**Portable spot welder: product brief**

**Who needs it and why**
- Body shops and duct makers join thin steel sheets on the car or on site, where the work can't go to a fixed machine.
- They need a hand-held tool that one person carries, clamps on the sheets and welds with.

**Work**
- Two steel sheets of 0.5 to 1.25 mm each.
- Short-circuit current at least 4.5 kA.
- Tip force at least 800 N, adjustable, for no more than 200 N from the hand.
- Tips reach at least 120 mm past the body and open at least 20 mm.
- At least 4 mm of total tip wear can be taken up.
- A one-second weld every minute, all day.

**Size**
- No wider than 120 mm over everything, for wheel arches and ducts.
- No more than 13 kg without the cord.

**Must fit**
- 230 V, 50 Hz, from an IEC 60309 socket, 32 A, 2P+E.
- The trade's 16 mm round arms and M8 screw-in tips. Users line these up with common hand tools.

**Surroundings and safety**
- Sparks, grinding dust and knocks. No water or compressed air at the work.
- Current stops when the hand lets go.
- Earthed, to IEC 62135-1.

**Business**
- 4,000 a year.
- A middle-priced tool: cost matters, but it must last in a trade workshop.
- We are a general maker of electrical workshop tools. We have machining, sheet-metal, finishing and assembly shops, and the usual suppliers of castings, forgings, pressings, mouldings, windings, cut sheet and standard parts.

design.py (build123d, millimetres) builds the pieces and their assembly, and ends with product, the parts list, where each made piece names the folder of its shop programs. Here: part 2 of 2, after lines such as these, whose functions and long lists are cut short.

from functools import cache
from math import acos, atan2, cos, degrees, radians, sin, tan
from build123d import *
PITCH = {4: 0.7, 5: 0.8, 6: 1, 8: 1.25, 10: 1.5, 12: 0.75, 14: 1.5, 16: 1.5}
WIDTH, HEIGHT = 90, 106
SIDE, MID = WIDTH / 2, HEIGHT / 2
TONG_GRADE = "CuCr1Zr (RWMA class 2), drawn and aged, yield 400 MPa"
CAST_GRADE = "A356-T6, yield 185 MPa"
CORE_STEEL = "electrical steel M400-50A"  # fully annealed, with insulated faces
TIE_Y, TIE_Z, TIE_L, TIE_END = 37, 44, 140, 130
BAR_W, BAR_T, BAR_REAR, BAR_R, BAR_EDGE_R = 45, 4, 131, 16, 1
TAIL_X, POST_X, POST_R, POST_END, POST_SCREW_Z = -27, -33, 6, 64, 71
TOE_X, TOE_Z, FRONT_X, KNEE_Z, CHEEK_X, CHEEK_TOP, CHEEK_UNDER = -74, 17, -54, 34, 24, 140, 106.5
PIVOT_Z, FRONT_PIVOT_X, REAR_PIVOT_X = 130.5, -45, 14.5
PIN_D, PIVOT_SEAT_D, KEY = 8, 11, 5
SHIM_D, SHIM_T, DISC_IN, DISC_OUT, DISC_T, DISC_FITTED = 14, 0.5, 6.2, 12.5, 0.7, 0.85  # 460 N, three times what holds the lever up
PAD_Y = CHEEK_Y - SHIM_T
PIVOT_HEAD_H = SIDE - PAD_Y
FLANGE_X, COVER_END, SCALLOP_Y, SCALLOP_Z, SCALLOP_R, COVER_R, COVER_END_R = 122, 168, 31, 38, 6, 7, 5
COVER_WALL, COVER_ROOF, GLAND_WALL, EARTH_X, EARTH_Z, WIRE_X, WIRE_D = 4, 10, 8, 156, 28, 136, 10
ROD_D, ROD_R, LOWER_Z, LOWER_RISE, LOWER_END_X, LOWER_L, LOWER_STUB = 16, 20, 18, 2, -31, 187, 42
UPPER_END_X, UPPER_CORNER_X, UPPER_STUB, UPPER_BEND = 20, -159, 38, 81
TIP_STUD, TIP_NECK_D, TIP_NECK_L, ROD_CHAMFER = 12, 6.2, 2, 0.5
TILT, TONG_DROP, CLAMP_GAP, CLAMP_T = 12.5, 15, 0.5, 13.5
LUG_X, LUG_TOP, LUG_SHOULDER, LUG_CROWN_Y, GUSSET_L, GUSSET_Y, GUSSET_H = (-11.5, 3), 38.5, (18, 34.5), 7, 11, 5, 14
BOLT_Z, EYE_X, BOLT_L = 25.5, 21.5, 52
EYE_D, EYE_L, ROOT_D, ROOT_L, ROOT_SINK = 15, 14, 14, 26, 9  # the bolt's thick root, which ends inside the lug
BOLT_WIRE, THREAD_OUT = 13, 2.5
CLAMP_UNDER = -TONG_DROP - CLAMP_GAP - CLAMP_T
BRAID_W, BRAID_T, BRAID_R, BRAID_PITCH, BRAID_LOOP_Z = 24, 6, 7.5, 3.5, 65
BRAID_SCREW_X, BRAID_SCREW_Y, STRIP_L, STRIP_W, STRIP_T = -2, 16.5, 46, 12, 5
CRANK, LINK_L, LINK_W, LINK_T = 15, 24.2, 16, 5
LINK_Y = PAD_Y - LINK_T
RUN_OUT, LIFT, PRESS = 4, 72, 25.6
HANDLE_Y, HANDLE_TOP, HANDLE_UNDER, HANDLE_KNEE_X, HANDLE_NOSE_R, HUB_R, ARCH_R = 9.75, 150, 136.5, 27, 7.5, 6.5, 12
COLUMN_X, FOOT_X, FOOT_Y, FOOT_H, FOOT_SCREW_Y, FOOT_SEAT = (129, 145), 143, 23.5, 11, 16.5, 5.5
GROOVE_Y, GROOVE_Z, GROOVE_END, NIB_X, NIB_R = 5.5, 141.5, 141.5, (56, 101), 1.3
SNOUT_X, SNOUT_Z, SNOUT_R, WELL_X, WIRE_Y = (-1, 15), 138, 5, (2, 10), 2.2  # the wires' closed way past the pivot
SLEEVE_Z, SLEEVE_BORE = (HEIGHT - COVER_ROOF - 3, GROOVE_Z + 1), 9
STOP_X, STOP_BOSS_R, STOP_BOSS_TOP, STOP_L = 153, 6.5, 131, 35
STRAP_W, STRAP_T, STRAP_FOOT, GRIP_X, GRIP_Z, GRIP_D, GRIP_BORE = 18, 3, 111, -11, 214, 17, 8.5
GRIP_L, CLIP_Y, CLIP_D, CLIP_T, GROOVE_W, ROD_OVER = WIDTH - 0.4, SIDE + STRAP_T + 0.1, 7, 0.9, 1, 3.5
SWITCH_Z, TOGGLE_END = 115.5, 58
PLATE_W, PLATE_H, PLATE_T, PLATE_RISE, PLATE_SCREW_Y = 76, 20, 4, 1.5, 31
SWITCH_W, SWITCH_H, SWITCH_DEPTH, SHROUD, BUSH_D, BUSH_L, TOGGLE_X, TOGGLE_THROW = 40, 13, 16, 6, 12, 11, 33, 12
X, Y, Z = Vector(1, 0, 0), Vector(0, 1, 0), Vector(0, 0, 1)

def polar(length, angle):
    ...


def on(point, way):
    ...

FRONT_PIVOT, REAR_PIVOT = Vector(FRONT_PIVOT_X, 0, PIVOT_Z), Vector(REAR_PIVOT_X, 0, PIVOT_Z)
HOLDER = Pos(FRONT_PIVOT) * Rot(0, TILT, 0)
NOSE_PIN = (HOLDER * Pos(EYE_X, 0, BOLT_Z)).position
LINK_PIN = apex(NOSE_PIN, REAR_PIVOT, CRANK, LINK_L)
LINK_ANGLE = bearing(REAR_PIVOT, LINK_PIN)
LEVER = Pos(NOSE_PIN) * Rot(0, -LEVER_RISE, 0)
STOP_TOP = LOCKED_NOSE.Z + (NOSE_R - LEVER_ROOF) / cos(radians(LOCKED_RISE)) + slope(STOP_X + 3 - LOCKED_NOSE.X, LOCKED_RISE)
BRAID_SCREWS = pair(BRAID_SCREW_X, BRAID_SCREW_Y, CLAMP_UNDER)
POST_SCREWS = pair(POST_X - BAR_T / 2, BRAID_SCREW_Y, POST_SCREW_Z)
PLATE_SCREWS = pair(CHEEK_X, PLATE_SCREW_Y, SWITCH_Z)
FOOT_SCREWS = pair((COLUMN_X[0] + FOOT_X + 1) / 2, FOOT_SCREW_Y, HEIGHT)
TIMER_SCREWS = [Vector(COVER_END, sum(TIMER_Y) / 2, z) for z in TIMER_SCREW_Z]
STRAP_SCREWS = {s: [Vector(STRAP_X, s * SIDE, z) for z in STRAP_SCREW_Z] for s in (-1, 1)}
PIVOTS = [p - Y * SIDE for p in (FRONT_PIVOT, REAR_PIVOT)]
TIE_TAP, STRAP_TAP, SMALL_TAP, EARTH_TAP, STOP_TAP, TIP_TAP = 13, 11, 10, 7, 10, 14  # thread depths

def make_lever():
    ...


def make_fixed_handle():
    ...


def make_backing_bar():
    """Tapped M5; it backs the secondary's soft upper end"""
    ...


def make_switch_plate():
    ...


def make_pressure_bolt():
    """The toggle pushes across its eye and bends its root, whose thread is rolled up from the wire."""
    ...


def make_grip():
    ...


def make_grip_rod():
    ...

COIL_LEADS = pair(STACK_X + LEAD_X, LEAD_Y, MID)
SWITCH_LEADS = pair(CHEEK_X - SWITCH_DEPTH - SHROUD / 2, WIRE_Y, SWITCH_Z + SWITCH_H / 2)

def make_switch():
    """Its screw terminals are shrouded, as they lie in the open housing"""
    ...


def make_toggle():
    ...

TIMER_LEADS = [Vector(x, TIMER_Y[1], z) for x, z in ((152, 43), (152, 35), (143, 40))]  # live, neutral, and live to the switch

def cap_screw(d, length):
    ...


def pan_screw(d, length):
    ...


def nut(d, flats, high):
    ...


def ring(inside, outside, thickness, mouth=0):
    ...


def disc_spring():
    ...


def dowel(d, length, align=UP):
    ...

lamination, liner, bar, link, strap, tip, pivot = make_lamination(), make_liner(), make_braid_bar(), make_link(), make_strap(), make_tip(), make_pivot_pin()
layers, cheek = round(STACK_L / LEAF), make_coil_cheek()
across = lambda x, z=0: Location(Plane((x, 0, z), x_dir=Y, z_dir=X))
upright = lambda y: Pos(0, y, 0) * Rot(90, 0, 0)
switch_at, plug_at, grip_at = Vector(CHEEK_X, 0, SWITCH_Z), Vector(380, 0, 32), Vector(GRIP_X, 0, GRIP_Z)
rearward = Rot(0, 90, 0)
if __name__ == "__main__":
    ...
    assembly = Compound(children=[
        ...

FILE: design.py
        HOLDER * Pos(BRAID_SCREW_X, 0, CLAMP_UNDER - BRAID_T - STRIP_T) * bar,  # Braid bar-1
        Pos(POST_SCREWS[0].X - BRAID_T - STRIP_T, 0, POST_SCREW_Z) * rearward * bar,  # Braid bar-2
        *[HOLDER * on(p - Z * (BRAID_T + STRIP_T), -Z) * cap_screw(5, 20) for p in BRAID_SCREWS],  # Braid screw
        *[on(p - X * (BRAID_T + STRIP_T), -X) * cap_screw(5, 20) for p in POST_SCREWS],  # Braid screw
        Pos(POST_X + BAR_T / 2, 0, POST_SCREW_Z) * rearward * make_backing_bar(),  # Backing bar-1
        *[on(p + Y * PIVOT_HEAD_H, -Y) * pivot for p in PIVOTS],  # Pivot pin
        *[on(p + Y * (SIDE + PAD_Y), Y) * ring(PIN_D, SHIM_D, SHIM_T) for p in PIVOTS],  # Shim
        *[on(p + Y * (WIDTH + DISC_FITTED), -Y) * disc_spring() for p in PIVOTS],  # Disc spring
        *[on(p + Y * (WIDTH + DISC_FITTED), Y) * ring(6.4, 12, 1.6) for p in PIVOTS],  # Pivot washer
        *[on(p + Y * (WIDTH + DISC_FITTED + 1.6), Y) * nut(6, 10, 7) for p in PIVOTS],  # Pivot nut
        HOLDER * Pos(EYE_X, 0, BOLT_Z) * Rot(0, -90, 0) * make_pressure_bolt(),  # Pressure bolt-1
        HOLDER * on((LUG_X[0], 0, BOLT_Z), -X) * nut(10, 16, 5),  # Front jam nut-1
        HOLDER * on((LUG_X[1], 0, BOLT_Z), X) * nut(ROOT_D, 21, 7),  # Rear jam nut-1
        LEVER * make_lever(),  # Lever-1
        on(NOSE_PIN - Y * 15, Y) * dowel(PIN_D, 30),  # Nose pin-1
        on(LINK_PIN - Y * 22.5, Y) * dowel(PIN_D, 45),  # Link pin-1
        *[Pos((REAR_PIVOT + LINK_PIN) / 2) * Rot(0, -LINK_ANGLE, 0) * upright(y) * link for y in (-LINK_Y, LINK_Y + LINK_T)],  # Link
        Pos() * make_fixed_handle(),  # Fixed handle-1
        Pos(WIRE_X, 0, SLEEVE_Z[0]) * ring(SLEEVE_BORE, WIRE_D + 0.4, SLEEVE_Z[1] - SLEEVE_Z[0]),  # Wire bush-1
        *[Pos(p + Z * FOOT_SEAT) * cap_screw(5, 16) for p in FOOT_SCREWS],  # Foot screw
        Pos(STOP_X, 0, STOP_TOP - 5) * cap_screw(5, STOP_L),  # Stop screw-1
        Pos(STOP_X, 0, STOP_BOSS_TOP) * nut(5, 8, 4.7),  # Stop nut-1
        across(CHEEK_X, SWITCH_Z) * make_switch_plate(),  # Switch plate-1
        *[on(p + X * PLATE_T, X) * pan_screw(4, 10) for p in PLATE_SCREWS],  # Plate screw
        Pos(switch_at) * rearward * make_switch(),  # Switch-1
        Pos(TOGGLE_X, 0, SWITCH_Z) * rearward * make_toggle(),  # Toggle-1
        across(CHEEK_X + PLATE_T, SWITCH_Z) * nut(BUSH_D, 14, 2.5),  # Switch nut-1
        *[upright(y) * strap for y in (-SIDE, SIDE + STRAP_T)],  # Strap
        *[on(p + Y * s * STRAP_T, Y * s) * pan_screw(5, 12) for s, places in STRAP_SCREWS.items() for p in places],  # Strap screw
        on(grip_at, Y) * make_grip(),  # Grip-1
        on(grip_at, Y) * make_grip_rod(),  # Grip rod-1
        *[Pos(grip_at) * upright(y) * ring(CLIP_D, 14, CLIP_T, 9) for y in (-CLIP_Y, CLIP_Y + CLIP_T)],  # Clip
    ])

    def made(name, material, finish, **more):
        return {name: {"folder": name.lower().replace(" ", "_"), "material": material, "finish": finish, **more}}

    def copies(name, *numbers):
        return [f"{name}-{n}" for n in numbers]

    def put(names, way, travel):
        return {"put": names if isinstance(names, list) else [names], "from": list(way), "travel": travel}

    def thread(male, d, start, end):
        return {"male": male, "d": d, "pitch": PITCH[d], "from": list(start), "to": list(end)}

    def cable(d, finish, *points):
        return {"d": d, "finish": finish, "through": [["frame", list(p), list(way)] for p, way in points]}

    def switch_wire(y, *start):
        """Sleeved in glass: up the handle's column, along its groove, and down the well in its nose."""
        at = lambda x, z: Vector(x, y, z)
        return cable(4, "white plastic", *start, (at(WIRE_X, SLEEVE_Z[0] - 2), Z), (at(WIRE_X, SLEEVE_Z[1] + 2), Z), (at(WIRE_X - 9, HANDLE_TOP + 3), -X), (at(WIRE_X - 32, HANDLE_TOP - 2), -X),
                     (at(HANDLE_KNEE_X + 15, HANDLE_TOP - 2), -X), (at(HANDLE_KNEE_X - 4, GROOVE_Z + 2), -X - Z / 2), (at(WELL_X[1] + 2, SNOUT_Z + 1), -X),
                     (at(sum(WELL_X) / 2, SNOUT_Z - 4), -Z), (SWITCH_LEADS[y > 0], -Z))

    grey, steel, black, S355 = "#a6abb4 paint", "zinc steel", "blackened steel", "structural steel S355"
    switch = "heavy-duty toggle switch (on)-off-(on) 250 V 50 A inductive, spring return, with shrouded screw terminals"
    ahead, above = polar(1, 180 - TILT), polar(1, 90 - TILT)
    inlet = Vector(COVER_END - GLAND_WALL, 0, MID)
    set_nuts = dict.fromkeys(("lock", "force"), RUN_OUT / PITCH[10] * 360)
    leaves = copies("Lamination", *range(1, 2 * layers + 1))
    product = {
        "name": "Portable spot welder",
        "yearly": 4000,
        "pieces": {
            **{k: v for name in ("Front housing", "Rear cover", "Tong holder", "Lever", "Fixed handle") for k, v in made(name, "aluminium A356", grey, grade=CAST_GRADE).items()},
            **made("Lamination", CORE_STEEL, "steel"), **made("Secondary", "copper", "copper"), **made("Wrap", "steel DC01", "#ee3a2c paint", inside="steel"),
            **made("Liner", "PET", "white plastic"), **made("Former", "PET", "white plastic"), **made("Coil cheek", "PET", "black plastic"), **made("Barrier", "PET", "black plastic"),
            **made("Upper tong", "copper", "copper", grade=TONG_GRADE), **made("Lower tong", "copper", "copper", grade=TONG_GRADE),
            **made("Tip", "copper", "copper", grade=TONG_GRADE, threads=[thread(True, 8, -Z * TIP_NECK_L, -Z * TIP_STUD)]),

            **made("Top clamp", "brass CW617N", "brass"), **made("Bottom clamp", "brass CW617N", "brass"),
            **made("Saddle", "PPS-GF40", "#3a2a1c plastic"), **made("Insulator", "phenolic laminate", "#d8d27a plastic"),
            **made("Guard", "phenolic laminate", "#e2dfa0 plastic"), **made("Switch plate", "phenolic laminate", "black plastic"),
            **made("Retainer", S355, steel), **made("Braid bar", S355, steel), **made("Backing bar", S355, steel), **made("Link", "mild steel S235", steel),
            **made("Strap", S355, "black paint"), **made("Grip", "maple", "maple"), **made("Grip rod", "free-cutting steel 11SMnPb30", steel),
            **made("Pressure bolt", "bolt steel 23MnB4", steel, threads=[thread(True, ROOT_D, Z * (EYE_L / 2 + THREAD_OUT), Z * ROOT_L), thread(True, 10, Z * (ROOT_L + THREAD_OUT), Z * BOLT_L)]),
            **made("Pivot pin", "bolt steel 23MnB4", black),
            "Primary coil": {"bought": "taped coil of enamelled copper wire 1.18 mm class H, 162 turns, 230 V 1.5 kVA at 50% duty, with 120 C thermal cut-out and sleeved leads",
                             "material": "copper", "finish": "#d9c9a0 plastic", "grams": 580},
            "Braid": {"bought": "flat copper braid 95 mm2, 24 x 6 mm, pack of four with pressed ends", "material": "copper", "finish": "copper", "grams": 115},
            "Switch": {"bought": switch, "finish": "black plastic", "grams": 45, "threads": [thread(True, BUSH_D, Vector(), Z * BUSH_L)]},
            "Toggle": {"bought": switch, "finish": "black plastic", "grams": 3},
            "Timer": {"bought": "potted weld timer, made to order, 230 V, 40 A triac first fired at peak voltage, 1 s at most, then a pause of 59 times the weld, with M4 inserts",
                      "finish": "black plastic", "grams": 30, "threads": [thread(False, 4, p - X * COVER_WALL, p - X * (COVER_WALL + SMALL_TAP)) for p in TIMER_SCREWS]},
            "Timer screw": {"bought": "ISO7045 M4x10"},
            "Switch nut": {"bought": "panel nut M12 x 0.75, 14 across flats", "material": "brass C360", "finish": black, "threads": [thread(False, BUSH_D, Vector(), Z * 2.5)]},
            "Gland": {"bought": "GLAND M16", "finish": "black plastic"},
            "Plug": {"bought": "earthed industrial mains plug IEC 60309 250 V 32 A 2P+E, on a cord of 3 x 2.5 mm2", "finish": "blue plastic", "grams": 210},
            "Wire bush": {"bought": "insulating sleeve, silicone, 9 bore x 0.7, cut to length", "material": "silicone", "finish": "white rubber", "grams": 1},
            "Earth lug": {"bought": "crimp ring terminal M4, 2.5 mm2", "material": "brass C260", "finish": "tin", "grams": 1},
            "Earth screw": {"bought": "ISO7045 M4x6"}, "Tie rod": {"bought": f"ROD M5x{TIE_L}"}, "Tie nut": {"bought": "ISO7040 M5"},
            "Tie washer": {"bought": "serrated lock washer DIN 6798 A 5.3", "material": "spring steel", "finish": black},  # they bite through the paint, and earth the front housing
            "Earth washer": {"bought": "serrated lock washer DIN 6798 A 4.3", "material": "spring steel", "finish": steel},
            "Floor screw": {"bought": "ISO4762 M6x35", "finish": black},
            "Front clamp screw": {"bought": "ISO4762 M6x25", "finish": black}, "Rear clamp screw": {"bought": "ISO4762 M6x35", "finish": black},
            "Braid screw": {"bought": "ISO4762 M5x20", "finish": black},
            "Foot screw": {"bought": "ISO4762 M5x16", "finish": black}, "Stop screw": {"bought": f"ISO4762 M5x{STOP_L}", "finish": black}, "Stop nut": {"bought": "ISO4032 M5"},
            "Guard screw": {"bought": "ISO7045 M4x10"}, "Plate screw": {"bought": "ISO7045 M4x10"}, "Strap screw": {"bought": "ISO7045 M5x12"},
            "Pivot nut": {"bought": "ISO7040 M6"}, "Pivot washer": {"bought": "ISO7089 M6"}, "Clip": {"bought": "DIN6799 7", "finish": black},
            "Front jam nut": {"bought": "ISO4035 M10"}, "Rear jam nut": {"bought": "ISO4035 M14x1.5"},
            "Disc spring": {"bought": "disc spring DIN 2093 A 12.5 x 6.2 x 0.7, free height 1.0", "material": "spring steel", "finish": black},
            "Shim": {"bought": "shim washer DIN 988 8 x 14 x 0.5", "material": "spring steel", "finish": "steel"},
            "Nose pin": {"bought": "hardened dowel pin ISO 8734 8 m6 x 30, fitted with MoS2 grease", "material": "bearing steel 100Cr6", "finish": "steel"},
            "Link pin": {"bought": "hardened dowel pin ISO 8734 8 m6 x 45, fitted with MoS2 grease", "material": "bearing steel 100Cr6", "finish": "steel"},
        },
        "bodies": {
            "frame": ["Front housing-1"],
            "holder": ["Tong holder-1", "Top clamp-1", "Upper tong-1", "Tip-1", "Braid bar-1",
                       *copies("Front clamp screw", 1, 2), *copies("Rear clamp screw", 1, 2), *copies("Braid screw", 1, 2)],
            "bolt": ["Pressure bolt-1"], "front nut": ["Front jam nut-1"], "rear nut": ["Rear jam nut-1"], "stop screw": ["Stop screw-1"],
            "links": copies("Link", 1, 2),
            "lever": ["Lever-1", "Nose pin-1", "Link pin-1"],
            "toggle": ["Toggle-1"],
        },
        "joins": [["Nose pin-1", "Lever-1", "press"], ["Link pin-1", "Lever-1", "press"], ["Wire bush-1", "Fixed handle-1", "press"],
                  ["Bottom clamp-1", "Secondary-1", "solder"],  # silver-brazed
                  *[[name, "Secondary-1", "glue"] for name in ("Liner-1", "Liner-2", "Barrier-1")],
                  *[[name, "Primary coil-1", "glue"] for name in ("Former-1", "Coil cheek-1", "Coil cheek-2", "Barrier-1")]],  # the glue is the impregnating varnish
        "joints": [
            {"name": "tong", "type": "hinge", "on": "frame", "moves": "holder", "at": list(FRONT_PIVOT), "axis": [0, -1, 0]},
            {"name": "links", "type": "hinge", "on": "frame", "moves": "links", "at": list(REAR_PIVOT), "axis": [0, -1, 0]},
            # The front nut is backed off, and the rear one jacks the bolt out of the lug until both are jammed on it.
            {"name": "bolt", "type": "slide", "on": "holder", "moves": "bolt", "at": list(NOSE_PIN), "axis": list(-ahead)},
            {"name": "lock", "type": "screw", "on": "bolt", "moves": "front nut", "at": list(NOSE_PIN), "axis": list(ahead), "pitch": PITCH[10], "range": [0, 4680],
             "comes_out": True, "holds_by": ["Front jam nut-1", "Tong holder-1"]},
            {"name": "force", "type": "hinge", "on": "holder", "moves": "rear nut", "at": list(NOSE_PIN), "axis": list(ahead), "range": [-300, 1790], "after": {"lock": 1800, "clamp": -15},
             "holds_by": ["Rear jam nut-1", "Tong holder-1"]},
            {"name": "clamp", "type": "hinge", "on": "bolt", "moves": "lever", "at": list(NOSE_PIN), "axis": [0, 1, 0], "range": [-LIFT, PRESS], "after": set_nuts,
             "holds_by": ["Link-1", "Fixed handle-1"]},
            {"name": "stop", "type": "screw", "on": "frame", "moves": "stop screw", "at": [STOP_X, 0, STOP_BOSS_TOP], "axis": [0, 0, 1], "pitch": PITCH[5], "range": [-4500, 9360],
             "comes_out": True, "holds_by": ["Stop nut-1", "Fixed handle-1"]},
            # The switch's own spring returns it to off from either side
            {"name": "weld", "type": "hinge", "on": "frame", "moves": "toggle", "at": [TOGGLE_X, 0, SWITCH_Z], "axis": [0, 0, 1], "range": [-TOGGLE_THROW, TOGGLE_THROW], "holds_by": "hand"},
        ],
        "couples": [{"follows": "bolt", "drive": "force", "ratio": PITCH[ROOT_D] / 360, "between": ["Pressure bolt-1", "Rear jam nut-1"]}],
        "loops": [{"between": ["lever", "links"], "at": list(LINK_PIN), "axis": [0, 1, 0]}],
        "stops": [{"joint": "clamp", "at": PRESS, "between": ["Lever-1", "Stop screw-1"]}, {"joint": "clamp", "at": -LIFT, "between": ["Lever-1", "Grip-1"]}],
        "slings": [["Braid-1", "frame", "holder"]],  # limp woven copper, screwed under a bar at each end, which never comes taut
        # Cord, live and neutral to the timer, live on to the switch, switched live to the coil, neutral, earth. The cord is 3 m long, and the coil's leads are spliced in insulated crimps
        "cables": [
            cable(9.5, "black rubber", (inlet, X), (inlet + X * 36 - Z, X - Z * 0.15), ((261, 0, 28), X - Z * 0.55), ((325, 0, 12), X), (plug_at, X)),
            cable(3, "white plastic", (inlet, -X), (TIMER_LEADS[0], -Y)),
            cable(3, "blue plastic", (inlet, -X), (TIMER_LEADS[1], -Y)),
            switch_wire(-WIRE_Y, (TIMER_LEADS[2], Y)),
            switch_wire(WIRE_Y, (COIL_LEADS[1], X + Y), (COIL_LEADS[1] + Vector(22, -10, 14), Z - Y)),
            cable(3, "blue plastic", (inlet, -X), (inlet + Vector(-12, -16, 0), -X - Y), (COIL_LEADS[0], Y - X)),
            cable(3, "green plastic", (inlet, -X), (inlet + Vector(-10, 14, -8), Y - Z), ((EARTH_X - 2.5, 11.5, EARTH_Z), -Y)),
        ],
        "order": [
            {"put": ["Secondary-1"]}, put("Bottom clamp-1", Z, 8), put(copies("Liner", 1, 2), Y, 60),
            {"group": "coil", "steps": [{"put": ["Former-1"]}, put("Primary coil-1", Y, 60), put("Coil cheek-1", -Y, 15), put("Coil cheek-2", Y, 15), put("Barrier-1", Y, 60)]},
            put("@coil", Y, 60),
            *[put(leaves[start + k:start + layers:2], way, 70) for k in (0, 1) for start, way in ((0, Y), (layers, -Y))],
            put("Wrap-1", -X, 190),
            {"group": "braid", "steps": [{"put": ["Top clamp-1"]}, put("Braid-1", -above, 10), put("Braid bar-1", Y, 50), put(copies("Braid screw", 1, 2), -above, 70)]},
            put("@braid", -X, 60), put("Braid bar-2", Y, 50), put("Backing bar-1", Y, 50), put(copies("Braid screw", 3, 4), -X, 50),
            {"group": "front", "steps": [{"put": ["Front housing-1"]}, put("Saddle-1", polar(1, 90 - LOWER_RISE), 15)]},
            put("@front", -X, 110), put(copies("Tie rod", 1, 2, 3, 4), X, TIE_L + 5),
            {"group": "cover", "steps": [{"put": ["Rear cover-1"]}, put("Gland-1", X, 15), put("Earth washer-1", -X, 55), put("Earth lug-1", -X, 55), put("Earth screw-1", -X, 55),
                                         put("Timer-1", -X, 55), put(copies("Timer screw", 1, 2), X, 15)]},
            put("@cover", X, 40), put(copies("Tie washer", 1, 2, 3, 4), X, 50), put(copies("Tie nut", 1, 2, 3, 4), X, 50), put("Plug-1", X, 20),
            # The floor screws are started while the retainer can still be reached, and tightened once the tong is in.
            put("Insulator-1", -X, 50), put("Retainer-1", -X, 50), put(copies("Floor screw", 1, 2, 3, 4), -Z, 45),
            put("Guard-1", -X, 10), put(copies("Guard screw", 1, 2), -X, 15),
            put("Lower tong-1", polar(1, 180 - LOWER_RISE), 50),
            put("Upper tong-1", above, 60), put("Tong holder-1", above, 60),
            put(copies("Front clamp screw", 1, 2) + copies("Rear clamp screw", 1, 2), above, 70),
            put("Shim-1", Z, 20), put("Pivot pin-1", -Y, 105), put("Disc spring-1", Y, 14), put("Pivot washer-1", Y, 14), put("Pivot nut-1", Y, 14),
            {"group": "lever", "steps": [{"put": ["Lever-1"]}, put("Pressure bolt-1", ahead, 25), put("Rear jam nut-1", ahead, 45), put("Nose pin-1", -Y, 40), put("Link pin-1", -Y, 45),
                                         put("Link-1", -Y, 10), put("Link-2", Y, 10)]},
            {"put": ["@lever"], "path": [list(-ahead * 35), list(above * 60)]}, put("Front jam nut-1", ahead, 25),
            {"group": "stop", "steps": [{"put": ["Stop screw-1"]}, put("Stop nut-1", -Z, 25)]},
            {"group": "handle", "steps": [{"put": ["Fixed handle-1"]}, put("@stop", Z, 25)]},
            {"put": ["@handle"], "path": [[30, 0, 0], [0, -90, 0]]},
            put("Shim-2", X, 20), put("Pivot pin-2", -Y, 105), put("Disc spring-2", Y, 14), put("Pivot washer-2", Y, 14), put("Pivot nut-2", Y, 14),
            put(copies("Foot screw", 1, 2), Z, 25), put("Wire bush-1", Z, 50),
            {"group": "switch", "steps": [{"put": ["Switch-1", "Toggle-1"]}, put("Switch plate-1", X, 40), put("Switch nut-1", X, 40)]},
            {"put": ["@switch"], "path": [[30, 0, 0], [0, -90, 0]]}, put(copies("Plate screw", 1, 2), X, 15),
            put("Strap-1", -Y, 10), put(copies("Strap screw", 1, 2), -Y, 15), put("Strap-2", Y, 10), put(copies("Strap screw", 3, 4), Y, 15),
            put("Grip-1", Z, 25), put("Grip rod-1", -Y, 110), put(copies("Clip", 1, 2), X, 15),
            put("Tip-1", polar(1, 180 + UPPER_BEND - TILT), 12), put("Tip-2", polar(1, 90 - LOWER_RISE), 12),
        ],
        "show": [{"move": {"clamp": -25}, "seconds": 0.8}, {"move": set_nuts, "seconds": 1}, {"move": {"clamp": PRESS}, "seconds": 1.6},
                 {"move": {"weld": TOGGLE_THROW}, "seconds": 0.7}, {"move": {"weld": 0}, "seconds": 0.7}, {"move": {"clamp": -25}, "seconds": 1.2}],
        "spec": {"volts": 230, "watts": 1500, "grams": 10700, "mates": [["Rear cover-1", "M16x1.5"]],
                 # The tips push only over the last 2 degrees of this travel, where the toggle gains most
                 "work": [{"drive": "clamp", "by": "hand", "out": "tong", "travel": 7, "newtons": 900 * (FRONT_PIVOT_X - LOWER_END_X + LOWER_L)}],
                 "loads": [{"on": "Tip-2", "newtons": 900, "way": [0, 0, -1]}, {"on": "Grip-1", "newtons": 120, "way": [0, 0, 1]}]},
    }
